Hand-over note after the visit to a distributor who supplies schools, sign engravers and model makers.

They want a desktop CNC engraving router with a control unit that stands beside it, ready to plug in. Their buyers engrave and cut wood, acrylic, circuit board, brass and thin aluminium. The machine stands indoors among dry dust and chips and is brushed down after use.

**Work**
- The cutter must cover 250 mm front to back and 200 mm across, with at least 45 mm of vertical travel.
- Blanks up to 350 x 200 mm and 50 N must lie on the bed. Stock 30 mm thick must pass under a cutter standing 15 mm out of its holder.
- Allow for 20 N at the cutter in any direction. Reversing under that load must not leave a step in the line.
- Rapid moves: 1,800 mm/min in the plane, 600 mm/min vertically. Commanded steps: 0.01 mm or finer.
- At least 150 W at the cutter, at 9,000 rpm or more.

**What it must fit**
- Cutters with 3.175 mm shanks.
- Clamp sets with M6 bolts and 10 mm square heads.
- The 25-pin parallel port of the buyer's computer.
- 230 V mains, with 320 W rated input.

**Space and handling**
- Machine within 420 mm wide, 550 mm deep and 360 mm high, wherever its axes stand.
- Control unit no more than 150 mm wide and 120 mm high.
- No more than 15 kg altogether.
- Users want to move each axis by hand with the power off.
- There must be a stop button within reach, and no mains voltage on the machine itself.

Volume is 2,000 a year. This is a cheap product and price decides the order.

The maker is an ordinary builder of small machines. It has sawing, turning, milling, sheet-metal work and assembly in house or nearby, and suppliers for castings, mouldings, extrusions, coatings, shafting, motors and electronics.

---

### What the cutter asks of the frame

The design load is 20 N at the cutter tip, in any direction and anywhere in the 250 x 200 mm field. On the vertical axis the slide and spindle add about 1.3 kg, or 12.5 N. These are small forces, so stiffness and lost motion decide the sizes more than strength does.

### Move the bridge, not the bed

A moving bed is simple, but a 350 mm table moved 250 mm sweeps 600 mm, and the limit is 550. I keep the bed still and move a gantry over it.

Two side screws would drive the gantry squarely, at the price of another motor, driver and screw. One central screw under the bed is cheaper. A 12 mm tie plate joins the uprights and passes 2 mm below the bed. With the carriage 103 mm off centre, 20 N gives a yaw moment of 2.1 N m. Two blocks share it, each with bushings 45.8 mm apart, so each bushing takes 2,060 / (2 x 45.8) = 22 N.

The bed can then rest only on the two end plates, 346 mm apart. It is two extruded sections, 120 x 15 x 390 mm each. With a second moment of about 24,000 mm⁴, one section carrying 70 N in the middle sags less than 0.04 mm.

The slots are 7.2 mm wide for M6 and 14 mm wide under the lips. A 10 mm square head measures 14.1 mm across its corners, and the slot narrows further below, so it cannot spin.

The lips are 4.5 mm thick. At 2 mm, a 500 N pull would already give about 100 MPa at their root. An M6 bolt at only 3 N m pulls about 3 / (0.2 x 0.006) = 2,500 N, which would bend them open and free the blank under the cutter. At 4.5 mm the same bolt gives 500 x (2/4.5)² = 99 MPa, against a yield of about 170 MPa. The lips grow down into the slots, because at the lower stop the collet nut clears the bed by only 1.2 mm.

The bed screws stand in the same slots. On the slot floor, their 4 mm heads would leave a way of only 2.5 mm, and the clamp bolts' heads are about 4 mm high. The screws are therefore sunk 2.5 mm into the floor, and the clamp bolts slide in from the ends with 5 mm of way over them.

### Round rods, and what they cost in stiffness

Profile rails would be stiffer, but they are dear and need machined seats. Hardened rods with ball bushings need only bores. Y uses 12 mm rods; 10 mm ones would bend twice as much, as (12/10)⁴ = 2.07.

With the carriage at one side, one Y rod carries about 68 N: half the 4.2 kg gantry, and 1.04 times the weight of the 2.6 kg carriage and slide plus the cutting force, as these act just outside the rod. Over 348 mm it sags 0.28 mm if its ends tilt freely, and 0.07 mm if they are held fast. The end screws give something between.

The X rods lie 72 mm apart in height, one above and one below the screw. A 20 N push along Y at bed level acts 113 mm below that screw. It puts 41 N on the lower rod and 21 N the other way on the upper. With 12 mm rods, bending and tilt together would move the cutter 0.24 mm with free ends, or 0.06 mm with fixed ones. The X rods are therefore 16 mm thick. About a third of the movement remains, as (12/16)⁴ = 0.32: 0.08 mm or 0.02 mm. That still leaves a step, and the distributor must say whether it will do.

The bushings for these rods are 37 mm long. Held by circlips, two in a row would need a carriage 80 mm wide and leave 199.8 mm of travel, just short of the field. I fix them with retaining compound, as on Z, so 75 mm is enough and the gantry keeps its width.

### Screws that do not lose the line

A belt on a 20-tooth, 2 mm pulley moves 40 mm a turn. At 1,600 steps a turn that is 0.025 mm, which is too coarse. Ball screws cost more and would let the spindle drop. I use trapezoidal 10 mm screws with a 4 mm lead on all three axes: 400 steps a millimetre, or 0.0025 mm each.

The motors are NEMA 17 steppers of 0.4 N m. At about 500 rpm I estimate 0.27 N m, less 0.06 for the nut's preload. At 46% efficiency the thrust is 0.21 x 2π x 0.46 / 0.004 = 150 N. X and Y need 20 N plus friction, and Z needs 32.5 N. The Y screw, with a 7.5 mm root over 368 mm, buckles at about 2,300 N, well above the 220 N peak.

Each brass nut is in two halves with a spring between them. The spring has 1.3 mm wire and three active coils, and is pressed from 27 to 15 mm, which gives about 43 N. That exceeds the 20 N on X and Y and the 32.5 N on Z, so the flanks stay in contact.

Two flanged bearings at the far end of each screw take the thrust. Disc springs preload them with an estimated 95 N.

A rigid sleeve joins screw and motor. It can be rigid because the pilot centres the motor, and the motor's bearings are the only ones at that end.

### Fitting three motors into the outline

The X motor bolts straight to the left upright. Its coupling reaches 11 mm inside, and a 16 mm recess in the carriage lets the nut pass up to it with 1 mm to spare. The Y motor stands on 24 mm posts behind the rear plate, round a guard that centres it. The Z motor sits on a plate on top of the carriage. Each motor has a rear shaft with a knob for moving the axis by hand.

### Spindle and holder

A bought brushed motor, 52 mm across, gives 0.19 N m at 10,000 rpm, which is 199 W. It carries an ER11 chuck with a 3.175 mm collet. The slide grips it in a slit ring with two M4 screws, so it comes out for new brushes.

### Profiles first, then cutters

At 2,000 machines a year, extrusion dies pay. Castings would need the same bores machined and would add draft.

- **Extruded 6063-T6:** bed, end plates, uprights, tie plate, back beam, blocks, carriage and slide. Each is drawn so that its section does most of the work and milling adds the seats, holes and a few cut-outs. Bushing bores are extruded undersize and finished by boring.
- **Milled or turned 6061-T6 bar:** nut bracket, motor plate, couplings and guard.
- **Sheet:** the chain's shelf and bracket are 3 mm aluminium, laser cut and bent. The control box is 1 mm steel, punched, bent and powder coated.

### Power beside the machine, cables through a chain

The box holds a 24 V 5 A supply for the axes, a 48 V 6.7 A supply for the spindle, and one board with three drivers. Only earthed extra-low voltage leaves it. The stop button breaks live and neutral to both supplies, and a latch on the board stops the axes and spindle restarting by themselves.

The X motor, Z motor and spindle cables run through a drag chain at the left of the bed. Its bend radius of 38 mm is eight times the 4.5 mm cable. The Y motor's cable goes straight to the box.

### Building it so that the rods align

1. Dowels set the left block, nut bracket and right upright on the tie plate.
2. The X rods, X screw and finished carriage follow, then the left upright with its dowels, and the back beam.
3. The Y rods, Y screw and end plates go on. The right block finds its place from its own rod and is screwed down last, so the two rods do not fight.
4. Shelf, chain, bed and spindle close the machine.

For service, the bed slides out to the front after twelve screws are removed. Holes in the guard and the motor plate let a key reach the Y and Z couplings.

### Check against the brief

| Target | Verdict |
|---|---|
| 250 x 200 mm field | Met: 252 mm over the bed, 204 mm across |
| 45 mm vertical travel | Met: 50.8 mm |
| 30 mm stock under a 15 mm cutter | Met: 37 mm |
| 350 x 200 mm blank, 50 N | Met: bed 390 x 240 mm |
| 20 N, no step on reversal | Missed at the full 20 N: the preloads keep play out of the screws, but the X rods yield 0.02 to 0.08 mm each way at mid-span, and one Y rod 0.02 to 0.09 mm up and down, from 20.8 of its 68 N |
| 1,800 and 600 mm/min | Planned 1,980 and 780; to be tested |
| 0.01 mm steps | Met: 0.0025 mm |
| 150 W at 9,000 rpm | Met: 199 W at 10,000 rpm |
| Shanks, clamps, port | Met: an M6 clamp bolt at 3 N m loads the bed's lips to 99 MPa |
| 230 V, 320 W | Spindle takes 240 W, leaving 80 W for axes and losses; to be tested |
| 420 x 550 x 360 mm | Met: 367 x 492 x 326 mm, with the spindle overhanging the front |
| Control unit 150 wide, 120 high | Met: 135 and 105 mm |
| 15 kg | Met by estimate: 13.5 kg |
| Hand movement | Met: three knobs of 30 mm; the nut's drag takes 0.06 / 0.015 = 4 N at the rim |
| Stop button, no mains on the machine | Met: button on the box's front, 48 V d.c. at most on the machine |
| Dust | Bushings have wipers, but the screws are bare; to be tested. The box's fan blows in unfiltered air, and metal dust can short the board: it needs a filter |
| Low price | Not costed |

The weak spots that remain:

- Rod bending limits heavy cuts and varies the depth. A sacrificial board faced on the machine takes out the steady part.
- The bed's lips limit clamping. They would start to bend with an M6 bolt at about 5 N m, so the manual must set 3 N m.
- Z has no brake. With the power off, thread friction holds it with little margin. The nut's preload adds 0.06 N m of drag, against at most 12.5 x 0.004 / 2π = 0.008 N m from the weight; a test with a greased screw must confirm that this holds the spindle.
- There are no limit switches, and only the probe's line to the parallel port has an optocoupler. Optocouplers must be added on the port's other lines, or a fault on the board can reach the buyer's computer.
- The rear 138 mm of the bed is for clamping only, as the cutter cannot reach it.

Open points:

- The release waits for the Z test and the distributor's answer on the bending that remains. If it will not do, the X and Y rods must be thicker, with larger bushings and seats. The next X bushings are also longer, so the carriage and gantry must be wider to keep the 200 mm field.
- It also waits for the fan's filter and the port's optocouplers, for the tests of rapid moves, input power and dust, and for a costing, as price decides the order.

design.py (build123d, millimetres) builds the pieces and their assembly, and ends with product, the parts list, where each made piece names the folder of its shop programs. Its other words: bodies: what moves as one, the first standing still; joins: how the copies of a body hold; joints: a tree, each at 0 in the pose drawn; stops: copies that meet at the end of a range; loops: pins that close a linkage; couples: gears, screws, belts and cables; cables: drawn only; order: each copy with the way it comes from, and how far; show: about six seconds of the product at work; carries: the load of its use; yearly: how many are made in a year; spec: the ratings, loads, sizes and flows of such a product; drives: what moves each axis; tools: tool points with their payload; unit: two parts of one bought reducer or screw. Part 1 of 3:

FILE: design.py
"""Mini-2520T: a three-axis moving-gantry engraving router, with its bench control box."""

import math
from functools import cache

from build123d import *


# ---------------------------------------------------------------- sizes

# Threads: pitch and clearance hole
PITCH = {3: 0.5, 4: 0.7, 5: 0.8, 6: 1.0}
CLEAR = {3: 3.4, 4: 4.5, 5: 5.5, 6: 6.6}
LEAD_IN = 0.4
DOWEL_D, DOWEL_L, DOWEL_DEPTH = 4, 20, 9  # m6
DOWEL_PRESS, DOWEL_SLIP = DOWEL_D - 0.01, DOWEL_D + 0.03  # reamed: tight in the tie plate, a slip fit in what it locates

# Bed: two T-slot sections 15 x 120
BED_L, BED_W, BED_T, BED_Z = 390, 120, 15, 60
SLOT_PITCH, SLOT_W, SLOT_LIP, SLOT_FLOOR = 30, 7.2, 4.5, 4  # takes M6 T-bolts with a square head of 10 (DIN 787), and T-nuts 12 wide and up to 3.5 high; smaller heads would spin
SLOTS = [k * SLOT_PITCH for k in (-1, 0, 1)]
BED_SINK = 2.5  # leaves a way of 5 over the bed screws for the T-bolts' heads

# End plates, standing on rubber pads
PAD_L, PAD_W, PAD_T, PAD_X = 34, 10, 2, 101
PLATE_L, PLATE_T, PLATE_H = 2 * BED_W, 12, BED_Z - PAD_T
FRONT_Y = 8
REAR_Y = 378
BAND_H, BAND_DEPTH, INNER_BAND = 20, 3, 1
WEB_FACE = PLATE_T - INNER_BAND
PLATE_WEB = WEB_FACE - BAND_DEPTH
HOLLOW_Z, HOLLOW_H, HOLLOW_WALL = 42, 10, 2.4
ARCH_HALF, ARCH_H, ARCH_R = 77, 5, 5
BED_SCREWS_Y = (FRONT_Y + PLATE_T / 2, REAR_Y - PLATE_T / 2)
BED_SCREWS_X = [side * BED_W / 2 + x for side in (-1, 1) for x in SLOTS]

# Guide rods and ball bushings: LM12UU on Y, LM16UU on X, LM10LUU on Z
ROD_D, ROD_SEAT, ROD_TAP, ROD_EDGE = 12, 2, 14, 0.5
BUSH_D, BUSH_L = 21, 30
X_ROD_D, X_BUSH_D, X_BUSH_L, X_BUSH_SUNK = 16, 28, 37, 0.4
Z_ROD_D, Z_ROD_SEAT, Z_ROD_TAP = 10, 3, 10
Z_ROD_PROUD = 3  # the rods' upper ends locate the motor plate
Z_BUSH_D, Z_BUSH_L, Z_BUSH_PROUD = 19, 55, 10
BUSH_SEAT, X_BUSH_SEAT, Z_BUSH_SEAT = BUSH_D + 0.01, X_BUSH_D + 0.02, Z_BUSH_D + 0.02  # H7: between circlips on Y, with retaining compound on X, and on a shoulder with retaining compound on Z
Z_BUSH_SHOULDER = 16
CIRCLIP_T, GROOVE_D, GROOVE_W, GROOVE_LIP = 1, 22, 1.1, 1.5  # DIN 472, 21 x 1
SPACER_D, SPACER_WALL, STACK_PLAY = 20, 2, 0.4
BUSH_SUNK = GROOVE_LIP + GROOVE_W
Y_AXIS_Z, Y_RODS = 31, (-95, 95)
Y_ROD_L = REAR_Y - FRONT_Y - 2 * WEB_FACE + 2 * ROD_SEAT

# Lead screws Tr10x4 (P2), their nuts and flanged bearings F696
SCREW_D, SCREW_ROOT, SCREW_LEAD, JOURNAL_D = 10, 7.5, 4, 6
NUT_D, NUT_FLANGE_T, NUT_HOLES = 16, 4, (-13, 13)  # the nut's bore also houses its spring, which swells as it is fitted
NUT_L, NUT_LIFT, SCREW_WAY = 30, 0.4, 12  # the loose half lies on the floor of its bore until the screw lifts it
NUT_DEPTH = NUT_L + NUT_LIFT
BEARING_D, BEARING_W, BEARING_FLANGE_D, BEARING_FLANGE_T = 15, 5, 17, 1.2
BEARING_SEAT = BEARING_D - 0.01  # M7
DISC_D, DISC_BORE, DISC_T, DISC_H = 12.5, 6.2, 0.35, 0.62  # 0.8 high when free; a pair takes up the bearings' end play, and loads them with about 95 N

# Steppers, NEMA 17, with their couplings and knobs
MOTOR_W, MOTOR_L, MOTOR_PILOT, MOTOR_SHAFT_D, MOTOR_SHAFT_L = 42, 40, 22, 5, 13
MOTOR_HOLES = [(x, y) for x in (-15.5, 15.5) for y in (-15.5, 15.5)]
MOTOR_CAP, MOTOR_SOCKET_Z, MOTOR_TAIL_L = 9, -35, 11
FLAT = 0.5
COUPLING_D, COUPLING_L, COUPLING_GAP, COUPLING_SCREWS = 14, 20, 3, (5, 15)
KNOB_D, KNOB_H, KNOB_GAP, KNOB_FLUTES, KNOB_FLUTE_D, KNOB_FLUTE_DEPTH, KNOB_EDGE = 30, 11, 0.5, 12, 8, 0.8, 1
POST_D, POST_L, POST_BORE, POST_SINK_D, POST_SINK = 6, 24, 3.2, 6, 10
GUARD_D, GUARD_BORE, GUARD_HOLE, GUARD_HOLE_Z = 30, 16, 5, COUPLING_GAP + COUPLING_SCREWS[1]
GUARD_SEAT, GUARD_SPIGOT, GUARD_PILOT, GUARD_GAP = 19, 9, 3, 0.2
SPIGOT_D = GUARD_SEAT + 0.04  # press fit
REAR_CLIP, REAR_CLIP_TAP = (92, 8), 8

# Gantry
GANTRY_Y, GANTRY_W, GANTRY_DEPTH, GANTRY_T = 258, 305, 85, 12
GANTRY_INSIDE = GANTRY_W / 2 - GANTRY_T
UPRIGHT_X = (GANTRY_W - GANTRY_T) / 2
TIE_Z = 46
FOOT_Z = TIE_Z + GANTRY_T
UPRIGHT_H, KNEE_H, RAKE, RAKE_R = 187, 79, 35, 6
PORTS, PORT_D = (7, 14.5), 4.2
FOOT_SCREWS, TOP_SCREW = (PORTS[0], 45, 78), 65
BEAM_SCREWS, FOOT_DOWELS = (88, 176), (26, 62)
X_AXIS_Y, X_AXIS_Z, X_RODS = 315, 188, (-36, 36)
X_ROD_L = 2 * (GANTRY_INSIDE + ROD_SEAT)
BEAM_H, BEAM_FLANGE, BEAM_T = 117, 30, 3
BEAM_Y, BEAM_Z = GANTRY_Y + GANTRY_DEPTH, FOOT_Z + UPRIGHT_H
BLOCK_W, BLOCK_H, BLOCK_L, BLOCK_Y = 42, 28, 81, GANTRY_DEPTH / 2
BLOCK_HOLES, BLOCK_DOWELS = [(x, y) for x in (-15.5, 15.5) for y in (-25, 25)], [(side * 15.5, side * 34.5) for side in (-1, 1)]
BLOCK_AXIS = TIE_Z - Y_AXIS_Z
BRACKET_W, BRACKET_L, BRACKET_Y = 40, 36, 20
BRACKET_HOLES, BRACKET_DOWELS = [[(side * 14, y) for side in (-1, 1)] for y in (18, 29)]

# Carriage, about the X screw
CARRIAGE_X, CARRIAGE_W = 3, 75
BARREL_R, BARREL_LAND, BOSS_W, NUT_RECESS = 17.5, 0.3, 22, 16
WEB_FRONT, WEB_T = -16, 6
CARRIAGE_TOP, TOP_T, TOP_FRONT = 75, 7, -53
CARRIAGE_BOTTOM, BOTTOM_T, BOTTOM_FRONT = -50, 8, -47
TAIL_END, TAIL_TOP, TAIL_T = 43, 67, 4
Z_AXIS, Z_RODS, COUPLING_WAY = -36, (-23, 23), 18
Z_AXIS_Y = X_AXIS_Y + Z_AXIS
Z_ROD_DEPTH = CARRIAGE_TOP - CARRIAGE_BOTTOM - BOTTOM_T + Z_ROD_SEAT
Z_ROD_L = Z_ROD_DEPTH + Z_ROD_PROUD
TAIL_CLIP = (-17, 37)
MOUNT_FRONT, MOUNT_REAR, MOUNT_T, MOUNT_CORNER, MOUNT_SINK = -22, 26, 11, 10, 5
MOUNT_HOLES = [(x, y) for x in (-28, 28) for y in (-9.5, 14)]
MOUNT_Z, MOUNT_SEAT = X_AXIS_Z + CARRIAGE_TOP, Z_ROD_PROUD + 1

# Slide, about the Z screw
SLIDE_Z, SLIDE_H, SLIDE_HALF, SLIDE_REAR, SLIDE_BARREL_R = 164, 48, 32, 17.5, 12.5
SPINDLE_OFFSET, RING_R, SLIT = -50, 29, 2
LUG_END, LUG_HALF, PINCH_X, PINCH_Z = 37.5, 8, 32.5, (11, 37)
VOIDS, VOID_D = [(-21, -21), (21, -21)], 10
SIDE_HOLE = (13, 6)
Z_BUSH_DEPTH = Z_BUSH_L - Z_BUSH_PROUD

# Spindle motor 52 x 90, and its ER11 chuck
SPINDLE_D, SPINDLE_L, SPINDLE_Z, SPINDLE_SHAFT_D = 52, 90, 142, 8
SPINDLE_Y = Z_AXIS_Y + SPINDLE_OFFSET
SPINDLE_CAP, SPINDLE_TIES, SPINDLE_BRUSH_Z = 3, (-20, 20), 75
FAN_D, FAN_Z, FAN_H = 54, 98, 22
GROMMET_Z, GROMMET_HOLE, GROMMET_PROUD = 78, 7, 3
CHUCK_D, CHUCK_TOP, CHUCK_END, COLLET_NUT_D, COLLET_NUT_H = 13, -6, -37, 19, 12
TOOL_Z = SPINDLE_Z + CHUCK_END - COLLET_NUT_H

# Drag chain, its shelf and its bracket
LINK_PITCH, LINK_W, LINK_H, LINK_WALL, LINK_BAR, LINK_TURN = 24, 18, 20, 1.9, 2, 36
LINK_ANGLES = [0, *[k * LINK_TURN for k in range(1, 5)], *[180] * 6]
LINK_HOLES, LINK_HORN, LINK_PLAY, LINK_COUNT = (5, 11.5), 5, 2, len(LINK_ANGLES)
SHEET_T, SHEET_R = 3, 4
CHAIN_X, CHAIN_Y, CHAIN_Z = -131.2, 149, PAD_T + SHEET_T + LINK_H / 2  # 2.2 clear of the bed and the end plates
PINS = [(CHAIN_Y, CHAIN_Z)]
for turn in map(math.radians, LINK_ANGLES):
    PINS.append((PINS[-1][0] - LINK_PITCH * math.cos(turn), PINS[-1][1] + LINK_PITCH * math.sin(turn)))
SHELF_OUT, SHELF_IN, SHELF_CORNER = -146, -103, (9, 18)
TAB_OUT, TAB_H, TAB_HOLES, TAB_HOLE_Z = -118.5, 15, (-114.5, -107), 10
TAB_SHIM, TIE_Y, TIE_HALF, TIE_HOLE, TIE_HOLE_X = 0.5, 260, 7.6, 4, 8.7
HANGER_W, HANGER_L, HANGER_H, HANGER_HOLES, HANGER_HOLE_Z = 19.5, 22, 17, (5, 17), -11
HANGER_Y, HANGER_Z = PINS[-1][0] + 5, PINS[-1][1] - LINK_H / 2
FIXED_END_SCREWS = [CHAIN_Y + LINK_PITCH - s for s in LINK_HOLES]
MOVING_END_SCREWS = [PINS[-1][0] + LINK_PITCH - s for s in LINK_HOLES]

# Control box, from the middle of its front lower edge
BOX_W, BOX_L, BOX_H, BOX_T, BOX_R, BOX_FOOT = 132, 272, 101, 1, 1, 4
BOX_AT, BOX_TURN = (-256, 89), 3
TRAY_HALF, PANEL_H = BOX_W / 2 - BOX_T, BOX_H - BOX_T - 0.2
SKIRT_Y, SKIRT_H, EAR_Z, EAR_L = 20.5, 16, (4, PANEL_H - 2), 19.5
COVER_SCREWS = [(12, 77), (BOX_L - 12, 77), (27, 9), (BOX_L / 2, 9), (BOX_L - 27, 9)]
COVER_HOLE, CLINCH_HOLE = 4, 4.2
VENT_W, VENT_L, VENT_COUNT = 3, 26, 8
SIDE_VENTS, SIDE_VENT_PITCH, SIDE_VENT_Z = (BOX_L / 2 - 35, BOX_L / 2 + 35), 7, 29
FRONT_VENT_X, FRONT_VENT_PITCH, FRONT_VENT_Z = 31, 6.4, 26
ROCKER_AT, ROCKER_CUT = (-47, 41), (11, 28)
STOP_AT, PANEL_HOLE = (36, 81), 16
SOCKETS, PROBE_AT = [(x, 22) for x in (-32, -9, 14, 43)], (0, 80)  # Y, Z and X motor, spindle
INLET_AT, INLET_CUT, INLET_HOLES = (38, 80), (27.5, 31.5), (-18, 18)  # IEC C14
PORT_X, PORT_CUT, PORT_HOLES = 30, (41, 11), (-23.5, 23.5)  # D-sub 25
FAN_AT, FAN_HOLES, FAN_BORE, FAN_GUARD_T = (-37, 77), [(x, z) for x in (-16, 16) for z in (-16, 16)], 38, 1.6
BOX_FEET = [(x, y) for x in (-50, 50) for y in (20, BOX_L - 18)]
EARTH_AT, TERMINAL_PITCH, TERMINAL_Y, TERMINAL_Z = (50, 38), 9.5, 8.5, 17
DRIVE_Y, DRIVE_SIZE, DRIVE_HOLES = 52, (99, 179, 30), [(x, y) for x in (-25, 25) for y in (30, 150)]  # the spindle's supply, on the floor
SUPPLY_AT, SUPPLY_SIZE, SUPPLY_HOLES = (9.5, 137), (97, 129, 30), [(-25, 14), (25, 58)]  # the axes' supply, on a deck above it
DECK_PILLAR_H, DECK_PILLARS, DECK_RIM, DECK_WINDOW = 35, [(x, y) for x in (-54, 54) for y in (74, 128)], 6, (76, 28)
DECK_Z = BOX_T + DECK_PILLAR_H
PILLAR_H, PILLARS = 45, [(x, y) for x in (-54, 54) for y in (150, 218)]
BOARD_T, BOARD_HALF, BOARD_Y, BOARD_NOTCH = 1.6, 59, (140, BOX_L - BOX_T - 0.5), (2, 242)
BOARD_Z = BOX_T + PILLAR_H
PORT_Z = BOARD_Z + BOARD_T + 6.25
SINK_L, SINK_H, SINK_BASE, SINK_FIN, SINK_FINS, SINK_Y, SINK_SCREWS = 96, 34, 6, 14, 6, 161, (-32, 32)
HEADERS = {"Y": (-45, 234), "Z": (-26, 234), "X": (-7, 234), "24 V": (-52, 184), "spindle": (8, 222), "probe": (8, 233), "fan": (-46, 213)}
CHIPS_X, CHIP_HOLES, CHIP_HOLE_Z, CHIP_T, CHIP_ROWS = (-32, 0, 32), (-12.5, 12.5), 13, 4.5, (2.8, 6.8)
PORT_LOCKS = [(PORT_X + x, BOARD_Y[1] - 9) for x in PORT_HOLES]

Y_RANGE = [FRONT_Y + PLATE_T - GANTRY_Y, REAR_Y - PLATE_T - BEAM_Y]
X_RANGE = [CARRIAGE_W / 2 - GANTRY_INSIDE - CARRIAGE_X, GANTRY_INSIDE - BEARING_FLANGE_T - CARRIAGE_W / 2 - CARRIAGE_X]
Z_RANGE = [X_AXIS_Z + CARRIAGE_BOTTOM + BOTTOM_T + BEARING_FLANGE_T - SLIDE_Z, MOUNT_Z - TOP_T - SLIDE_Z - SLIDE_H - Z_BUSH_PROUD]

# ---------------------------------------------------------------- features

UP = (Align.CENTER, Align.CENTER, Align.MIN)
DOWN = (Align.CENTER, Align.CENTER, Align.MAX)
CORNER = (Align.MIN, Align.MIN, Align.MIN)
X, Y, Z = Vector(1, 0, 0), Vector(0, 1, 0), Vector(0, 0, 1)


def facing(at, out, across=None):
    """A place whose z looks along out."""
    return Plane(origin=at, z_dir=out, x_dir=across).location


def bore(d, depth, lead_in=0.0):
    """A flat-bottomed hole, down from each current place."""
    Cylinder(d / 2, depth, align=DOWN, mode=Mode.SUBTRACT)
    if lead_in:
        Cone(d / 2, d / 2 + lead_in, lead_in, align=DOWN, mode=Mode.SUBTRACT)


def dowel_hole():
    """Blind and reamed, with its deeper pilot hole."""
    bore(DOWEL_SLIP, DOWEL_DEPTH, LEAD_IN)
    bore(DOWEL_D - 0.2, DOWEL_DEPTH + 1)


def circlip_mouth():
    """The end of a bushings' bore, with the groove for its circlip."""
    bore(BUSH_SEAT, BUSH_SUNK, LEAD_IN)
    with Locations((0, 0, -GROOVE_LIP)):
        bore(GROOVE_D, GROOVE_W)


def core_depth(m, depth):
    return depth + 2 * PITCH[m]


def tapped(m, depth):
    """A blind metric thread with its deeper core hole."""
    bore(m, depth)
    bore(m - PITCH[m], core_depth(m, depth))


def turned(*profile):
    """A body of revolution about z, from (radius, z) corners."""
    with BuildSketch(Plane.XZ) as half:
        Polygon(*profile, align=None)
    return revolve(half.sketch, Axis.Z, mode=Mode.PRIVATE)


def tube(outside, inside, z0, z1):
    return turned((inside / 2, z0), (outside / 2, z0), (outside / 2, z1), (inside / 2, z1))


def slab(x0, x1, y0, y1, z0, z1, mode=Mode.ADD):
    with Locations((x0, y0, z0)):
        Box(x1 - x0, y1 - y0, z1 - z0, align=CORNER, mode=mode)


def strip(x0, x1, y0, y1, mode=Mode.ADD):
    with Locations((x0, y0)):
        Rectangle(x1 - x0, y1 - y0, align=(Align.MIN, Align.MIN), mode=mode)


def both_sides(*half):
    """The corners of an outline that is symmetric about x = 0."""
    return [*half, *[(-x, y) for x, y in reversed(half)]]


def corners_at(sketch, *spots):
    return [min(sketch.vertices(), key=lambda v: math.hypot(v.X - x, v.Y - y)) for x, y in spots]


def flange(at, out, up, width, height, t, r):
    """A right-angle flange of sheet. at: where the bend starts on the outer face; it runs along out x up."""
    with BuildSketch(Plane(origin=at, x_dir=out, z_dir=Vector(out).cross(Vector(up)))) as section:
        with Locations((0, r + t)):
            Circle(r + t)
            Circle(r, mode=Mode.SUBTRACT)
        strip(0, r + t, 0, r + t, Mode.INTERSECT)
        strip(r, r + t, r + t, height)
    return extrude(section.sketch, width / 2, both=True, mode=Mode.PRIVATE)


# ---------------------------------------------------------------- base


def bed_section():
    """T-slots from above, T-slots from below between them, and one slot in each edge."""
    neck, top = SLOT_W / 2, BED_T - SLOT_LIP
    with BuildSketch() as section:
        strip(-BED_W / 2, BED_W / 2, 0, BED_T)
        fillet(section.vertices(), 0.5)
        with Locations(*[(x, 0) for x in SLOTS]):
            Polygon(*both_sides((4, SLOT_FLOOR), (7, top - 2.5), (7, top), (neck, top), (neck, BED_T)), align=None, mode=Mode.SUBTRACT)
        with GridLocations(SLOT_PITCH, 1, 4, 1):
            Polygon(*both_sides((neck, 0), (neck, 2), (6, 2), (6, 4.5), (4.5, top - 0.5)), align=None, mode=Mode.SUBTRACT)
        with Locations(Location((-BED_W / 2, BED_T / 2), -90), Location((BED_W / 2, BED_T / 2), 90)):
            Polygon(*both_sides((3, 0), (3, 1.5), (4.5, 1.5), (4.5, 3), (2.5, 5)), align=None, mode=Mode.SUBTRACT)
    return section.sketch


def make_bed_section():
    with BuildPart() as bed:
        extrude(Plane.XZ * bed_section(), -BED_L)
        with Locations(*[(x, y, SLOT_FLOOR) for x in SLOTS for y in BED_SCREWS_Y]):
            bore(SLOT_W, BED_SINK)
            bore(CLEAR[4], SLOT_FLOOR)
    return bed.part


PLATE_AXIS = Y_AXIS_Z - PAD_T
BED_TAP, TAB_TAP = PLATE_H - HOLLOW_Z - HOLLOW_H, 6


def plate_section():
    """Outer face at x = 0, with a sunk band for the screw heads, a shallow one behind it, two fine grooves and a hollow top rail."""
    low, high = PLATE_AXIS - BAND_H / 2, PLATE_AXIS + BAND_H / 2
    with BuildSketch() as section:
        strip(0, PLATE_T, 0, PLATE_H)
        Polygon((0, low - BAND_DEPTH), (BAND_DEPTH, low), (BAND_DEPTH, high), (0, high + BAND_DEPTH), align=None, mode=Mode.SUBTRACT)
        Polygon((PLATE_T, high + INNER_BAND), (WEB_FACE, high), (WEB_FACE, low), (PLATE_T, low - INNER_BAND), align=None, mode=Mode.SUBTRACT)
        with Locations((0, PLATE_AXIS - 21), (0, PLATE_AXIS + 21)):
            Polygon((0, -0.5), (0.5, 0), (0, 0.5), align=None, mode=Mode.SUBTRACT)
        with Locations((PLATE_T / 2, HOLLOW_Z + HOLLOW_H / 2)):
            RectangleRounded(PLATE_T - 2 * HOLLOW_WALL, HOLLOW_H, 1, mode=Mode.SUBTRACT)
    return section.sketch


def arch_outline():
    """What is cut away between the two feet."""
    with BuildSketch() as arch:
        Polygon(*both_sides((ARCH_HALF + 2 * ARCH_H, -ARCH_H), (ARCH_HALF, ARCH_H)), align=None)
        fillet(arch.vertices().group_by(Axis.Y)[-1], ARCH_R)
    return arch.sketch


def end_plate(shelf_side, centre_d, motor_holes, clip_holes):
    with BuildPart() as plate:
        extrude(Plane.YZ * plate_section(), PLATE_L / 2, both=True)
        extrude(Plane.XZ * arch_outline(), -PLATE_T, mode=Mode.SUBTRACT)
        with Locations(*[facing((x, WEB_FACE, PLATE_AXIS), Y) for x in Y_RODS]):
            bore(ROD_D, ROD_SEAT, LEAD_IN)
            bore(CLEAR[6], PLATE_T)
        with Locations(facing((0, WEB_FACE, PLATE_AXIS), Y), facing((0, BAND_DEPTH, PLATE_AXIS), -Y)):
            bore(centre_d, PLATE_WEB, LEAD_IN)
        with Locations(*[facing((shelf_side * x, PLATE_T, TAB_HOLE_Z), Y) for x in TAB_HOLES]):
            tapped(3, TAB_TAP)
        with Locations(*[(x, PLATE_T / 2, PLATE_H) for x in BED_SCREWS_X]):
            bore(4, BED_TAP)
        for x, z in motor_holes:
            with Locations(facing((x, PLATE_T, PLATE_AXIS + z), Y)):  # sunk past the hollow, so that each head bears on solid metal
                bore(POST_SINK_D, POST_SINK)
                bore(CLEAR[3], PLATE_T)
        for x, z in clip_holes:
            with Locations(facing((x, 0, z), -Y)):
                tapped(4, REAR_CLIP_TAP)
    return plate.part


def make_front_plate():
    return end_plate(1, BEARING_SEAT, [], [])


def make_rear_plate():
    return end_plate(-1, GUARD_SEAT, MOTOR_HOLES, [REAR_CLIP])


def make_rubber_pad():
    with BuildPart() as pad:
        with BuildSketch():
            RectangleRounded(PAD_L, PAD_W, 2)
        extrude(amount=PAD_T)
    return pad.part


def guide_rod(d, length, m, depth, ends):
    with BuildPart() as rod:
        Cylinder(d / 2, length, align=UP)
        chamfer(rod.edges().filter_by(GeomType.CIRCLE), ROD_EDGE)
        with Locations(*[facing((0, 0, 0), -Z), facing((0, 0, length), Z)][:ends]):
            tapped(m, depth)
    return rod.part


def make_y_rod():
    return guide_rod(ROD_D, Y_ROD_L, 6, ROD_TAP, 2)


def make_x_rod():
    return guide_rod(X_ROD_D, X_ROD_L, 6, ROD_TAP, 2)


def make_z_rod():
    return guide_rod(Z_ROD_D, Z_ROD_L, 4, Z_ROD_TAP, 1)


def shelf_outline():
    """The floor of the shelf: it runs past both end plates, and stops where the tabs rise inside them."""
    across, along = SHELF_CORNER
    beside, bend = TAB_OUT - SHEET_T, PLATE_T + SHEET_T + SHEET_R
    end = lambda y, way: [(SHELF_OUT, y + way * along), (SHELF_OUT + across, y), (beside, y), (beside, y + way * (bend + SHEET_T / 2)),
                          (TAB_OUT, y + way * (bend + SHEET_T / 2)), (TAB_OUT, y + way * bend), (SHELF_IN, y + way * bend)]
    front, rear = end(FRONT_Y, 1), end(REAR_Y - TAB_SHIM, -1)
    with BuildSketch() as floor:
        Polygon(*front, *reversed(rear), align=None)
        fillet(corners_at(floor, *front[:2], *rear[:2]), 6)
    return floor.sketch


SHELF_TABS = [(FRONT_Y + PLATE_T, -1), (REAR_Y - PLATE_T - TAB_SHIM, 1)]  # washers at the rear tab, none to two, take up the bends' scatter
SHELF_TIE_HOLES = [(CHAIN_X + side * TIE_HOLE_X, TIE_Y) for side in (-1, 1)]


def make_chain_shelf():
    with BuildPart() as shelf:
        extrude(shelf_outline(), SHEET_T)
        for y, way in SHELF_TABS:
            add(flange(((TAB_OUT + SHELF_IN) / 2, y - way * (SHEET_T + SHEET_R), 0), Y * way, Z, SHELF_IN - TAB_OUT, TAB_H, SHEET_T, SHEET_R))
            with Locations(*[facing((x, y, TAB_HOLE_Z), Y * way) for x in TAB_HOLES]):
                bore(CLEAR[3], SHEET_T)
        with Locations(*[(CHAIN_X, y, SHEET_T) for y in FIXED_END_SCREWS]):
            bore(3, SHEET_T)
        with Locations(*[(x, y, SHEET_T) for x, y in SHELF_TIE_HOLES]):
            bore(TIE_HOLE, SHEET_T)
    return shelf.part


# ---------------------------------------------------------------- gantry

FOOT_TAP, TOP_TAP, BEAM_TAP, HANGER_TAP, NUT_TAP = 12, 11, 9, 6, 9
UPRIGHT_AXIS = (X_AXIS_Y - GANTRY_Y, X_AXIS_Z - FOOT_Z)
UPRIGHT_HANGER = [(HANGER_Y - GANTRY_Y + y, HANGER_Z - FOOT_Z + HANGER_HOLE_Z) for y in HANGER_HOLES]
TIE_TAPS = [(x + u, BLOCK_Y + v) for x in Y_RODS for u, v in BLOCK_HOLES] + [(x, BRACKET_Y + y) for x, y in BRACKET_HOLES]
TIE_HOLES = [(side * UPRIGHT_X, y) for side in (-1, 1) for y in FOOT_SCREWS]
# Dowels hold the left block, the nut's bracket and both uprights square; the right block takes its place from its rod, and is screwed down last.
LOWER_DOWELS = [(Y_RODS[0] + u, BLOCK_Y + v) for u, v in BLOCK_DOWELS] + [(x, BRACKET_Y + y) for x, y in BRACKET_DOWELS]
UPPER_DOWELS = [(side * UPRIGHT_X, y) for side in (1, -1) for y in FOOT_DOWELS]


def gantry_section(ports):
    """Flat bar 12 x 85 with two fine grooves in its front edge."""
    with BuildSketch() as section:
        strip(-GANTRY_T / 2, GANTRY_T / 2, 0, GANTRY_DEPTH)
        with Locations((-2, 0), (2, 0)):
            Polygon((-0.7, 0), (0.7, 0), (0, 0.7), align=None, mode=Mode.SUBTRACT)
        for y in ports:
            with Locations((0, y)):
                Circle(PORT_D / 2, mode=Mode.SUBTRACT)
    return section.sketch


def upright_outline():
    with BuildSketch() as side:
        Polygon((0, 0), (GANTRY_DEPTH, 0), (GANTRY_DEPTH, UPRIGHT_H), (RAKE, UPRIGHT_H), (0, KNEE_H), align=None)
        fillet(corners_at(side, (RAKE, UPRIGHT_H)), RAKE_R)
    return side.sketch


def upright(inward, centre_d, motor_holes, hanger_holes):
    y, z = UPRIGHT_AXIS
    inner = lambda v, w: facing((inward * GANTRY_T / 2, v, w), X * inward)
    with BuildPart() as post:
        extrude(gantry_section(PORTS), UPRIGHT_H)
        extrude(Plane.YZ * upright_outline(), GANTRY_T, both=True, mode=Mode.INTERSECT)
        with Locations(*[inner(y, z + dz) for dz in X_RODS]):
            bore(X_ROD_D, ROD_SEAT, LEAD_IN)
            bore(CLEAR[6], GANTRY_T)
        with Locations(inner(y, z), facing((-inward * GANTRY_T / 2, y, z), X * -inward)):
            bore(centre_d, GANTRY_T, LEAD_IN)
        for v, w in motor_holes:
            with Locations(inner(y + v, z + w)):
                bore(CLEAR[3], GANTRY_T)
        for v, w in hanger_holes:
            with Locations(inner(v, w)):
                tapped(3, HANGER_TAP)
        with Locations(*[facing((0, v, 0), -Z) for v in FOOT_SCREWS]):
            tapped(5, FOOT_TAP)
        with Locations(*[facing((0, v, 0), -Z) for v in FOOT_DOWELS]):
            bore(DOWEL_SLIP, DOWEL_DEPTH + 1, LEAD_IN)
        with Locations((0, TOP_SCREW, UPRIGHT_H)):
            tapped(5, TOP_TAP)
        with Locations(*[facing((0, GANTRY_DEPTH, w), Y) for w in BEAM_SCREWS]):
            tapped(4, BEAM_TAP)
    return post.part


def make_left_upright():
    return upright(1, MOTOR_PILOT, MOTOR_HOLES, UPRIGHT_HANGER)


def make_right_upright():
    return upright(-1, BEARING_SEAT, [], [])


def make_tie_plate():
    with BuildPart() as tie:
        extrude(Plane(origin=(0, 0, GANTRY_T / 2), x_dir=-Z, z_dir=X) * gantry_section([]), GANTRY_W / 2, both=True)
        with Locations(*[(x, y, GANTRY_T) for x, y in TIE_HOLES]):
            bore(CLEAR[5], GANTRY_T)
        with Locations(*[(x, y, GANTRY_T) for x, y in TIE_TAPS]):
            bore(4, GANTRY_T)
        with Locations(*[facing((x, y, 0), -Z) for x, y in LOWER_DOWELS + UPPER_DOWELS]):
            bore(DOWEL_PRESS, GANTRY_T, LEAD_IN)
    return tie.part


BEAM_TOP_HOLES = [(side * UPRIGHT_X, TOP_SCREW - GANTRY_DEPTH) for side in (-1, 1)]
BEAM_REAR_HOLES = [(side * UPRIGHT_X, z - UPRIGHT_H) for side in (-1, 1) for z in BEAM_SCREWS]


def beam_section():
    """An angle whose inside corner lies on the uprights' rear top corner."""
    with BuildSketch() as section:
        strip(0, BEAM_T, BEAM_T - BEAM_H, BEAM_T)
        strip(BEAM_T - BEAM_FLANGE, 0, 0, BEAM_T)
        fillet(corners_at(section, (BEAM_T, BEAM_T), (BEAM_T - BEAM_FLANGE, BEAM_T), (0, BEAM_T - BEAM_H), (BEAM_T, BEAM_T - BEAM_H)), 1)
        with Locations((-10, BEAM_T)):
            Polygon((0.5, 0), (-0.5, 0), (0, -0.5), align=None, mode=Mode.SUBTRACT)
    return section.sketch


def make_back_beam():
    with BuildPart() as beam:
        extrude(Plane.YZ * beam_section(), GANTRY_W / 2, both=True)
        with Locations(*[(x, y, BEAM_T) for x, y in BEAM_TOP_HOLES]):
            bore(CLEAR[5], BEAM_T)
        with Locations(*[facing((x, BEAM_T, z), Y) for x, z in BEAM_REAR_HOLES]):
            bore(CLEAR[4], BEAM_T)
    return beam.part


def block_section(stock=0.0):
    with BuildSketch() as section:
        strip(-BLOCK_W / 2, BLOCK_W / 2, BLOCK_AXIS - BLOCK_H, BLOCK_AXIS)
        chamfer(section.vertices(), 1)
        Circle(BUSH_SEAT / 2 - stock, mode=Mode.SUBTRACT)
    return section.sketch


def make_y_block():
    """One bore for both bushings of a rod."""
    with BuildPart() as block:
        extrude(Plane.XZ * block_section(), BLOCK_L / 2, both=True)
        with Locations(*[facing((0, side * BLOCK_L / 2, 0), Y * side) for side in (-1, 1)]):
            circlip_mouth()
        with Locations(*[(x, y, BLOCK_AXIS) for x, y in BLOCK_HOLES]):
            bore(CLEAR[4], BLOCK_H)
        with Locations(*[(x, y, BLOCK_AXIS) for x, y in BLOCK_DOWELS]):
            dowel_hole()
    return block.part


Y_SPACER_L = BLOCK_L - 2 * (BUSH_SUNK + BUSH_L) - STACK_PLAY


def bushing_spacer(length):
    with BuildPart() as spacer:
        add(tube(SPACER_D, SPACER_D - 2 * SPACER_WALL, -length / 2, length / 2))
    return spacer.part


def make_y_spacer():
    return bushing_spacer(Y_SPACER_L)


def make_nut_bracket():
    with BuildPart() as bracket:
        slab(-BRACKET_W / 2, BRACKET_W / 2, 0, BRACKET_L, BLOCK_AXIS - BLOCK_H, BLOCK_AXIS)
        with Locations(facing((0, 0, 0), -Y)):
            bore(NUT_D, NUT_DEPTH, LEAD_IN)
            bore(SCREW_WAY, BRACKET_L)
        with Locations(*[facing((x, 0, 0), -Y) for x in NUT_HOLES]):
            tapped(4, NUT_TAP)
        with Locations(*[(x, y, BLOCK_AXIS) for x, y in BRACKET_HOLES]):
            bore(CLEAR[4], BLOCK_H)
        with Locations(*[(x, y, BLOCK_AXIS) for x, y in BRACKET_DOWELS]):
            dowel_hole()
    return bracket.part


HANGER_TAPS = [(CHAIN_X + GANTRY_INSIDE, y - HANGER_Y) for y in MOVING_END_SCREWS]


def make_chain_bracket():
    with BuildPart() as hanger:
        slab(SHEET_T + SHEET_R, HANGER_W, 0, HANGER_L, -SHEET_T, 0)
        add(flange((SHEET_T + SHEET_R, HANGER_L / 2, 0), -X, -Z, HANGER_L, HANGER_H, SHEET_T, SHEET_R))
        with Locations(*[facing((0, y, HANGER_HOLE_Z), -X) for y in HANGER_HOLES]):
            bore(CLEAR[3], SHEET_T)
        with Locations(*HANGER_TAPS):
            bore(3, SHEET_T)
    return hanger.part


# ---------------------------------------------------------------- carriage and slide


def carriage_section(stock=0.0):
    """Two barrels and the nut's boss on a web, two flanges for the Z rods, and a tail for the cables. x is the machine's y."""
    web_rear, under_top, over_bottom = WEB_FRONT + WEB_T, CARRIAGE_TOP - TOP_T, CARRIAGE_BOTTOM + BOTTOM_T
    with BuildSketch() as section:
        with Locations(*[(0, z) for z in X_RODS]):
            Circle(BARREL_R)
        strip(-BOSS_W / 2, BOSS_W / 2, *X_RODS)
        strip(WEB_FRONT, web_rear, X_RODS[1], CARRIAGE_TOP)
        strip(TOP_FRONT, WEB_FRONT, under_top, CARRIAGE_TOP)
        strip(web_rear, TAIL_END, TAIL_TOP - TAIL_T, TAIL_TOP)
        strip(BOTTOM_FRONT, 0, CARRIAGE_BOTTOM, over_bottom)
        fillet(corners_at(section, (WEB_FRONT, under_top), (web_rear, TAIL_TOP), (web_rear, TAIL_TOP - TAIL_T)), 2)
        chamfer(corners_at(section, (BOTTOM_FRONT, CARRIAGE_BOTTOM), (TOP_FRONT, under_top)), 1.5)
        with Locations(*[(0, z) for z in X_RODS]):
            Circle(X_BUSH_SEAT / 2 - stock, mode=Mode.SUBTRACT)
        Circle(SCREW_WAY / 2, mode=Mode.SUBTRACT)
    return section.sketch


def recess_outline():
    """The boss between the barrels, milled back for the nut's flange and the coupling."""
    with BuildSketch() as recess:
        Rectangle(BOSS_W, X_RODS[1] - X_RODS[0])
        with Locations(*[(0, z) for z in X_RODS]):
            Circle(BARREL_R + BARREL_LAND, mode=Mode.SUBTRACT)
    return recess.sketch


def make_carriage():
    left = -CARRIAGE_W / 2
    with BuildPart() as carriage:
        extrude(Plane.YZ * carriage_section(), CARRIAGE_W / 2, both=True)
        extrude(Plane.YZ.offset(left) * recess_outline(), NUT_RECESS, mode=Mode.SUBTRACT)
        with Locations(*[facing((side * CARRIAGE_W / 2, 0, z), X * side) for side in (-1, 1) for z in X_RODS]):
            bore(X_BUSH_SEAT, X_BUSH_L, LEAD_IN)
        with Locations(facing((left + NUT_RECESS, 0, 0), -X)):
            bore(NUT_D, NUT_DEPTH, LEAD_IN)
        with Locations(*[facing((left + NUT_RECESS, 0, z), -X) for z in NUT_HOLES]):
            tapped(4, NUT_TAP)
        with Locations(*[(x, Z_AXIS, CARRIAGE_TOP) for x in Z_RODS]):
            bore(Z_ROD_D, Z_ROD_DEPTH, LEAD_IN)
            bore(CLEAR[4], CARRIAGE_TOP - CARRIAGE_BOTTOM)
        with Locations((0, Z_AXIS, CARRIAGE_TOP)):
            bore(COUPLING_WAY, TOP_T)
        with Locations((0, Z_AXIS, CARRIAGE_BOTTOM + BOTTOM_T), facing((0, Z_AXIS, CARRIAGE_BOTTOM), -Z)):
            bore(BEARING_SEAT, BOTTOM_T, LEAD_IN)
        with Locations(*[(x, Z_AXIS + y, CARRIAGE_TOP) for x, y in MOUNT_HOLES]):
            bore(4, TOP_T)
        with Locations((*TAIL_CLIP, TAIL_TOP)):
            bore(4, TAIL_T)
    return carriage.part


KEY_WAY_D, KEY_WAY_Z = 4.5, MOUNT_T - COUPLING_GAP - COUPLING_SCREWS[0]


def mount_outline():
    with BuildSketch() as outline:
        strip(-CARRIAGE_W / 2, CARRIAGE_W / 2, MOUNT_FRONT, MOUNT_REAR)
        chamfer(outline.vertices().group_by(Axis.Y)[0], MOUNT_CORNER)
        fillet(outline.vertices(), 2)
    return outline.sketch


def make_motor_plate():
    with BuildPart() as mount:
        extrude(mount_outline(), MOUNT_T)
        with Locations((0, 0, MOUNT_T)):
            bore(MOTOR_PILOT, MOUNT_T, LEAD_IN)
        with Locations(*[facing((x, 0, 0), -Z) for x in Z_RODS]):
            bore(Z_ROD_D, MOUNT_SEAT, LEAD_IN)
        with Locations(*[(x, y, MOUNT_T) for x, y in MOUNT_HOLES]):
            bore(8, MOUNT_SINK)
            bore(CLEAR[4], MOUNT_T)
        with Locations(*[facing((x, y, 0), -Z) for x, y in MOTOR_HOLES]):
            bore(6, MOUNT_SINK)
            bore(CLEAR[3], MOUNT_T)
        with Locations(facing((0, MOUNT_REAR, KEY_WAY_Z), Y)):  # way for the coupling's hex key
            bore(KEY_WAY_D, MOUNT_REAR)
    return mount.part


SIDE_TAP = 6


def slide_section(stock=0.0):
    """Two barrels beside the nut, and in front the spindle's ring with its pinch lug and two ribs."""
    with BuildSketch() as section:
        with Locations((0, (SLIDE_REAR - 12) / 2)):
            RectangleRounded(2 * SLIDE_HALF, SLIDE_REAR + 12, 2)
        with Locations(*[(x, 0) for x in Z_RODS]):
            Circle(SLIDE_BARREL_R)
        strip(-RING_R, RING_R, SPINDLE_OFFSET, 0)
        with Locations((0, SPINDLE_OFFSET)):
            Circle(RING_R)
        with Locations((LUG_END - 7, SPINDLE_OFFSET)):
            RectangleRounded(14, 2 * LUG_HALF, 1.5)
        with Locations((-RING_R, SPINDLE_OFFSET - 1)):
            RectangleRounded(9, 8, 1.5)
        with Locations((-RING_R, SPINDLE_OFFSET + 10)):
            RectangleRounded(5, 4, 1)
        with Locations((0, SPINDLE_OFFSET)):
            Circle(SPINDLE_D / 2 - stock, mode=Mode.SUBTRACT)
        with Locations(*[(x, 0) for x in Z_RODS]):
            Circle(Z_BUSH_SHOULDER / 2, mode=Mode.SUBTRACT)
        Circle(SCREW_WAY / 2, mode=Mode.SUBTRACT)
        with Locations(*VOIDS):
            Circle(VOID_D / 2, mode=Mode.SUBTRACT)
    return section.sketch


def make_slide():
    with BuildPart() as slide:
        extrude(slide_section(), SLIDE_H)
        for x, y, d, depth in [(0, SPINDLE_OFFSET, SPINDLE_D, SLIDE_H), (0, 0, NUT_D, NUT_DEPTH), *[(x, 0, Z_BUSH_SEAT, Z_BUSH_DEPTH) for x in Z_RODS]]:
            with Locations((x, y, SLIDE_H)):
                bore(d, depth, LEAD_IN)
        with Locations(*[(0, y, SLIDE_H) for y in NUT_HOLES]):
            tapped(4, NUT_TAP)
        with Locations(*[facing((PINCH_X, SPINDLE_OFFSET - LUG_HALF, z), -Y) for z in PINCH_Z]):
            bore(CLEAR[4], LUG_HALF)
            bore(4, 2 * LUG_HALF)
        slab(0, LUG_END, SPINDLE_OFFSET - SLIT / 2, SPINDLE_OFFSET + SLIT / 2, 0, SLIDE_H, Mode.SUBTRACT)
        with Locations(facing((-SLIDE_HALF, *SIDE_HOLE), -X)):  # takes the lug of an earth or probe lead
            tapped(3, SIDE_TAP)
    return slide.part


# ---------------------------------------------------------------- drives


def make_coupling():
    """A smooth sleeve whose set screws lie below its face; on X it runs open beside the upright, as the lead screw does.
    It can be rigid: each motor is centred by its pilot, and its bearings are the only ones at that end of the screw."""
    with BuildPart() as coupling:
        Cylinder(COUPLING_D / 2, COUPLING_L, align=UP)
        chamfer(coupling.edges().filter_by(GeomType.CIRCLE), LEAD_IN)
        with Locations((0, 0, COUPLING_L)):
            bore(JOURNAL_D, COUPLING_L / 2, LEAD_IN)
        with Locations(facing((0, 0, 0), -Z)):
            bore(MOTOR_SHAFT_D, COUPLING_L, LEAD_IN)
        with Locations(*[facing((COUPLING_D / 2, 0, z), X) for z in COUPLING_SCREWS]):
            bore(3, COUPLING_D / 2)
    return coupling.part


def knob_outline():
    with BuildSketch() as outline:
        Circle(KNOB_D / 2)
        with PolarLocations((KNOB_D + KNOB_FLUTE_D) / 2 - KNOB_FLUTE_DEPTH, KNOB_FLUTES, 180 / KNOB_FLUTES):
            Circle(KNOB_FLUTE_D / 2, mode=Mode.SUBTRACT)
    return outline.sketch


def make_knob():
    r = KNOB_D / 2
    with BuildPart() as knob:
        extrude(knob_outline(), KNOB_H)
        add(turned((0, 0), (r, 0), (r, KNOB_H - KNOB_EDGE), (r - KNOB_EDGE, KNOB_H), (0, KNOB_H)), mode=Mode.INTERSECT)
        with Locations((0, 0, KNOB_H)):
            bore(MOTOR_SHAFT_D, KNOB_H, LEAD_IN)
        with Locations(facing((r, 0, KNOB_H / 2), X)):
            bore(4, r)
    return knob.part


def make_motor_post():
    with BuildPart() as post:
        Cylinder(POST_D / 2, POST_L, align=UP)
        with Locations((0, 0, POST_L)):
            bore(POST_BORE, POST_L)
    return post.part


def make_coupling_guard():
    """Pressed into the rear plate, it centres the Y motor by its pilot; the posts take the screws' pull. From the motor's face, with a hole for the hex key."""
    end = POST_L + GUARD_SPIGOT
    with BuildPart() as guard:
        add(turned((0, GUARD_GAP), (GUARD_D / 2 - LEAD_IN, GUARD_GAP), (GUARD_D / 2, GUARD_GAP + LEAD_IN), (GUARD_D / 2, POST_L),
                   (SPIGOT_D / 2, POST_L), (SPIGOT_D / 2, end - LEAD_IN), (SPIGOT_D / 2 - LEAD_IN, end), (0, end)))
        with Locations(facing((0, 0, GUARD_GAP), -Z)):
            bore(MOTOR_PILOT, GUARD_PILOT, LEAD_IN)
            bore(GUARD_BORE, end)
        with Locations(facing((GUARD_D / 2, 0, GUARD_HOLE_Z), X)):
            bore(GUARD_HOLE, GUARD_D / 2)
    return guard.part


def stepper_slice(z0, z1, corner, blend=0):
    with BuildSketch(Plane.XY.offset(z0)) as square:
        Rectangle(MOTOR_W, MOTOR_W)
        chamfer(square.vertices(), corner)
        if blend:
            fillet(square.vertices(), blend)
    return extrude(square.sketch, z1 - z0, mode=Mode.PRIVATE)


def make_stepper_front_cap():  # NEMA 17 face
    with BuildPart() as cap:
        add(stepper_slice(-MOTOR_CAP, 0, 3.5, 4))
        Cylinder(MOTOR_PILOT / 2 - 0.02, 2, align=UP)
        with Locations((0, 0, 2)):
            bore(MOTOR_SHAFT_D + 0.04, MOTOR_CAP + 2)
        with Locations(facing((0, 0, -MOTOR_CAP), -Z)):
            bore(35, 5)
        with Locations(*MOTOR_HOLES):
            bore(3, MOTOR_CAP)
    return cap.part


def make_stepper_stator():
    """The laminated stack with its eight poles."""
    with BuildPart() as stator:
        add(stepper_slice(MOTOR_CAP - MOTOR_L, -MOTOR_CAP, 6))
        with Locations((0, 0, -MOTOR_CAP)):
            bore(26, MOTOR_L)
            with PolarLocations(15.5, 8, 22.5):
                Box(4, 5, MOTOR_L, align=DOWN, mode=Mode.SUBTRACT)
            with Locations(*MOTOR_HOLES):
                bore(3.2, MOTOR_L)
    return stator.part


def make_stepper_rear_cap():
    with BuildPart() as cap:
        add(stepper_slice(-MOTOR_L, MOTOR_CAP - MOTOR_L, 3.5, 4))
        with Locations((0, 0, MOTOR_CAP - MOTOR_L)):
            bore(35, 5)
            bore(MOTOR_SHAFT_D + 0.04, MOTOR_CAP)
        with Locations(*[facing((x, y, -MOTOR_L), -Z) for x, y in MOTOR_HOLES]):
            bore(6, 3)
            bore(3.2, MOTOR_CAP)
        slab(MOTOR_W / 2, MOTOR_W / 2 + 6, -8, 8, MOTOR_SOCKET_Z - 4, MOTOR_SOCKET_Z + 4)  # socket, JST PH
        slab(MOTOR_W / 2 + 1, MOTOR_W / 2 + 6, -7, 7, MOTOR_SOCKET_Z - 2.5, MOTOR_SOCKET_Z + 2.5, Mode.SUBTRACT)
    return cap.part


def make_stepper_rotor():
    """Rotor on a shaft with a flat at each end."""
    r, tail = MOTOR_SHAFT_D / 2, -MOTOR_L - MOTOR_TAIL_L
    with BuildPart() as rotor:
        add(turned((0, tail), (r, tail), (r, -35.9), (4, -35.9), (4, -30), (12.8, -30), (12.8, -10), (4, -10), (4, -4.1), (r, -4.1), (r, MOTOR_SHAFT_L), (0, MOTOR_SHAFT_L)))
        slab(r - FLAT, r, -r, r, COUPLING_GAP, MOTOR_SHAFT_L, Mode.SUBTRACT)
        slab(r - FLAT, r, -r, r, tail, -MOTOR_L - KNOB_GAP, Mode.SUBTRACT)
    return rotor.part


def make_motor_plug():
    with BuildPart() as plug:
        slab(MOTOR_W / 2 + 1, MOTOR_W / 2 + 9, -7.02, 7.02, MOTOR_SOCKET_Z - 2.5, MOTOR_SOCKET_Z + 2.5)
        slab(MOTOR_W / 2 + 7.5, MOTOR_W / 2 + 9, -7.8, 7.8, MOTOR_SOCKET_Z - 2.5, MOTOR_SOCKET_Z + 2.5)
    return plug.part


def trapezoidal_thread(turns):
    """Two starts: the section, with its two crests, twisted once a lead."""
    crest, root, pitch = 0.7, 0.6, SCREW_LEAD / 2
    tooth = [(SCREW_D / 2, 0), (SCREW_D / 2, crest), (SCREW_ROOT / 2, (pitch + crest - root) / 2), (SCREW_ROOT / 2, (pitch + crest + root) / 2)]
    polar = [(r, -360 * (z + start * pitch) / SCREW_LEAD) for start in range(3) for r, z in tooth][:9]
    spiral = lambda a, b: [Vector(a[0] + (b[0] - a[0]) * k / 4, 0).rotate(Axis.Z, a[1] + (b[1] - a[1]) * k / 4) for k in range(5)]
    section = Face(Wire([Edge.make_spline(spiral(a, b)) for a, b in zip(polar, polar[1:])]))
    one_lead = Solid.extrude_linear_with_rotation(section, (0, 0, 0), (0, 0, SCREW_LEAD), 360)
    flanks = [face for face in one_lead.faces() if face.bounding_box().size.Z > 1]
    return Solid(Shell([section, Pos(0, 0, SCREW_LEAD * turns) * section, *[Pos(0, 0, SCREW_LEAD * k) * face for k in range(turns) for face in flanks]]))


LOCK_THREAD = 8.2


def thrust_journal(plate):
    """Through both bearings and two disc springs. The lock nut draws its washer against the journal's end, with 1.5 N m, so that only the springs load the balls."""
    return plate + 2 * BEARING_FLANGE_T + 2 * DISC_H


def lead_screw(plate, shoulder, length):
    """From the thrust shoulder: a journal and an M5 end below; above, the thread, a second shoulder and the coupling's journal with its flat."""
    r, journal, neck = JOURNAL_D / 2, thrust_journal(plate), SCREW_ROOT / 2 - 0.1
    turns = int((shoulder - 1) // SCREW_LEAD)
    with BuildPart() as screw:
        add(turned((0, -journal - LOCK_THREAD), (2.5, -journal - LOCK_THREAD), (2.5, -journal), (r, -journal), (r, 0), (neck, 0), (neck, 0.5), (0, 0.5)))
        add(Pos(0, 0, 0.5) * trapezoidal_thread(turns))
        top = 0.5 + turns * SCREW_LEAD
        add(turned((0, top), (neck, top), (neck, shoulder), (r, shoulder), (r, length - LEAD_IN), (r - LEAD_IN, length), (0, length)))
        slab(r - FLAT, r, -r, r, length - COUPLING_L / 2 + 1, length, Mode.SUBTRACT)
    return screw.part

# Each axis: the motor's face and the way its shaft points, the side of its socket, the side of the set screws,
# the thrust plate's inner face and thickness, and the nut's seat with its way out and its long side.
AXES = {
    "y": dict(motor=Vector(0, REAR_Y + POST_L, Y_AXIS_Z), way=-Y, socket=-X, key=Z, thrust=Vector(0, FRONT_Y + WEB_FACE, Y_AXIS_Z), plate=PLATE_WEB,
              nut=facing((0, GANTRY_Y + BRACKET_Y, Y_AXIS_Z), -Y, X)),
    "x": dict(motor=Vector(-GANTRY_W / 2, X_AXIS_Y, X_AXIS_Z), way=X, socket=-Z, key=-Y, thrust=Vector(GANTRY_INSIDE, X_AXIS_Y, X_AXIS_Z), plate=GANTRY_T,
              nut=facing((CARRIAGE_X - CARRIAGE_W / 2 + NUT_RECESS, X_AXIS_Y, X_AXIS_Z), -X, Z)),
    "z": dict(motor=Vector(CARRIAGE_X, Z_AXIS_Y, MOUNT_Z + MOUNT_T), way=-Z, socket=Y, key=Y, thrust=Vector(CARRIAGE_X, Z_AXIS_Y, X_AXIS_Z + CARRIAGE_BOTTOM + BOTTOM_T), plate=BOTTOM_T,
              nut=facing((CARRIAGE_X, Z_AXIS_Y, SLIDE_Z + SLIDE_H), Z, Y)),
}


def screw_length(axis):
    return (AXES[axis]["motor"] - AXES[axis]["thrust"]).length - BEARING_FLANGE_T - MOTOR_SHAFT_L - 0.5


def make_y_screw():
    return lead_screw(AXES["y"]["plate"], screw_length("y") - COUPLING_L / 2, screw_length("y"))


def make_x_screw():
    return lead_screw(AXES["x"]["plate"], screw_length("x") - COUPLING_L / 2, screw_length("x"))


def make_z_screw():
    return lead_screw(AXES["z"]["plate"], screw_length("z") - COUPLING_L / 2, screw_length("z"))


NUT_BORE, NUT_SPRING, DOG_D, DOG_HALF, DOG_GAP = SCREW_D + 0.1, (-23, -8), 12, 2.6, 0.5


def make_lead_nut():
    """Flanged half of the anti-backlash nut; two dogs keep the other half from turning, and reach 2 into it while the spring is still free."""
    with BuildPart() as nut:
        with BuildSketch():
            Circle(9)
            with Locations(*[(x, 0) for x in NUT_HOLES]):
                Circle(4.5)
            make_hull()
            with Locations(*[(x, 0) for x in NUT_HOLES]):
                Circle(CLEAR[4] / 2, mode=Mode.SUBTRACT)
            Circle(NUT_BORE / 2, mode=Mode.SUBTRACT)
        extrude(amount=NUT_FLANGE_T)
        add(tube(NUT_D - 0.05, NUT_BORE, NUT_SPRING[1], 0))
        add(tube(DOG_D, NUT_BORE, NUT_SPRING[0] + DOG_GAP, NUT_SPRING[1]))
        slab(-DOG_D, DOG_D, -DOG_HALF, DOG_HALF, *NUT_SPRING, Mode.SUBTRACT)
    return nut.part


def make_backlash_nut():
    with BuildPart() as nut:
        add(tube(DOG_D, NUT_BORE, NUT_SPRING[0], NUT_SPRING[1] - DOG_GAP))
        slab(-DOG_D, DOG_D, 0.05 - DOG_HALF, DOG_HALF - 0.05, *NUT_SPRING, Mode.INTERSECT)
        add(tube(NUT_D - 0.2, NUT_BORE, -NUT_L, NUT_SPRING[0]))
    return nut.part


SPRING_D, SPRING_WIRE, SPRING_FREE, SPRING_COILS = 15.2, 1.3, 27, 3  # 43 N as fitted, against 20 N of cutting force and, on Z, 12.5 N of weight


def make_nut_spring():
    with BuildPart() as spring:
        add(tube(SPRING_D, SPRING_D - 2 * SPRING_WIRE, 0, NUT_SPRING[1] - NUT_SPRING[0]))
    return spring.part


def make_bearing_outer_ring():
    """Flanged ring with its two sunk shields; the flange bears on z = 0."""
    low, top = BEARING_FLANGE_T - BEARING_W, BEARING_FLANGE_T
    with BuildPart() as ring:
        add(turned((4.25, low + 0.3), (6.4, low + 0.3), (6.4, low), (BEARING_D / 2, low), (BEARING_D / 2, 0), (BEARING_FLANGE_D / 2, 0),
                   (BEARING_FLANGE_D / 2, top), (6.4, top), (6.4, top - 0.3), (4.25, top - 0.3)))
    return ring.part


def make_bearing_inner_ring():
    with BuildPart() as ring:
        add(tube(8.4, JOURNAL_D, BEARING_FLANGE_T - BEARING_W, BEARING_FLANGE_T))
    return ring.part


def make_disc_spring():
    """As fitted; its inner edge bears on z = 0, its rim on the other spring's."""
    inner, outer, land = DISC_BORE / 2, DISC_D / 2, 0.3
    with BuildPart() as disc:
        add(turned((inner, 0), (inner + land, 0), (outer, DISC_H - DISC_T), (outer, DISC_H), (outer - land, DISC_H), (inner, DISC_T)))
    return disc.part


def make_circlip():  # DIN 472, as it lies in its groove
    with BuildPart() as ring:
        with BuildSketch():
            Circle(GROOVE_D / 2)
            with Locations((0, -0.5)):
                Circle(GROOVE_D / 2 - 1.9, mode=Mode.SUBTRACT)
            with PolarLocations(GROOVE_D / 2 - 2.1, 2, -112, 44, endpoint=True):
                Circle(2)
                Circle(1, mode=Mode.SUBTRACT)
            strip(-1.8, 1.8, -GROOVE_D, 0, Mode.SUBTRACT)
        extrude(amount=CIRCLIP_T)
    return ring.part


def ball_bushing(d, outside, length):
    with BuildPart() as bushing:
        add(turned((d / 2 + 0.02, 0.4), (outside / 2 - 1.2, 0.4), (outside / 2 - 1.2, 0), (outside / 2 - 0.3, 0), (outside / 2, 0.3), (outside / 2, length - 0.3),
                   (outside / 2 - 0.3, length), (outside / 2 - 1.2, length), (outside / 2 - 1.2, length - 0.4), (d / 2 + 0.02, length - 0.4)))
        for z in (3.5, length - 4.8):  # circlip grooves
            add(tube(outside + 1, outside - 1, z, z + 1.3), mode=Mode.SUBTRACT)
    return bushing.part


def make_ball_bushing():
    return ball_bushing(ROD_D, BUSH_D, BUSH_L)


def make_x_ball_bushing():
    return ball_bushing(X_ROD_D, X_BUSH_D, X_BUSH_L)


def make_long_ball_bushing():
    return ball_bushing(Z_ROD_D, Z_BUSH_D, Z_BUSH_L)


# ---------------------------------------------------------------- spindle, from the front face of its case

SPINDLE_BORE, SPINDLE_BEARINGS = 47, (-1, SPINDLE_L - 6)


def make_spindle_case():
    """Steel tube with two bonded magnets."""
    with BuildPart() as case:
        add(tube(SPINDLE_BORE, 35, 18, 60))
        slab(-25, 25, -6, 6, 18, 60, Mode.SUBTRACT)
        add(tube(SPINDLE_D, SPINDLE_BORE, SPINDLE_CAP, SPINDLE_L - SPINDLE_CAP))
        with Locations(facing((-SPINDLE_D / 2, 0, GROMMET_Z), -X)):
            bore(GROMMET_HOLE, SPINDLE_D - SPINDLE_BORE)
    return case.part


def make_spindle_grommet():
    """Where the lead leaves the case."""
    neck, wall = GROMMET_HOLE / 2, (SPINDLE_D - SPINDLE_BORE) / 2
    with BuildPart() as grommet:
        add(turned((CABLE_D / 2, -wall - 1.5), (neck + 1, -wall - 1.5), (neck + 1, -wall - 0.5), (neck, -wall - 0.5), (neck, 0), (neck + 1.5, 0),
                   (neck + 1.5, 1.5), (neck, GROMMET_PROUD), (CABLE_D / 2, GROMMET_PROUD)))
    return grommet.part


def make_spindle_front_cap():
    r, seat = SPINDLE_D / 2, SPINDLE_BEARINGS[0]
    with BuildPart() as cap:
        add(turned((4.5, -4), (13, -4), (13, 0), (r - 2, 0), (r - 0.3, 1.5), (r - 0.3, SPINDLE_CAP), (SPINDLE_BORE / 2, SPINDLE_CAP), (SPINDLE_BORE / 2, 7),
                   (11, 7), (11, seat), (8, seat), (8, seat - 1), (4.5, seat - 1)))
        with Locations((0, 0, 7)):
            with PolarLocations(17.5, 4, 45):  # four M4 on a 35 circle
                bore(4, 7)
            with Locations(*[(x, 0) for x in SPINDLE_TIES]):
                bore(3, 7)
    return cap.part
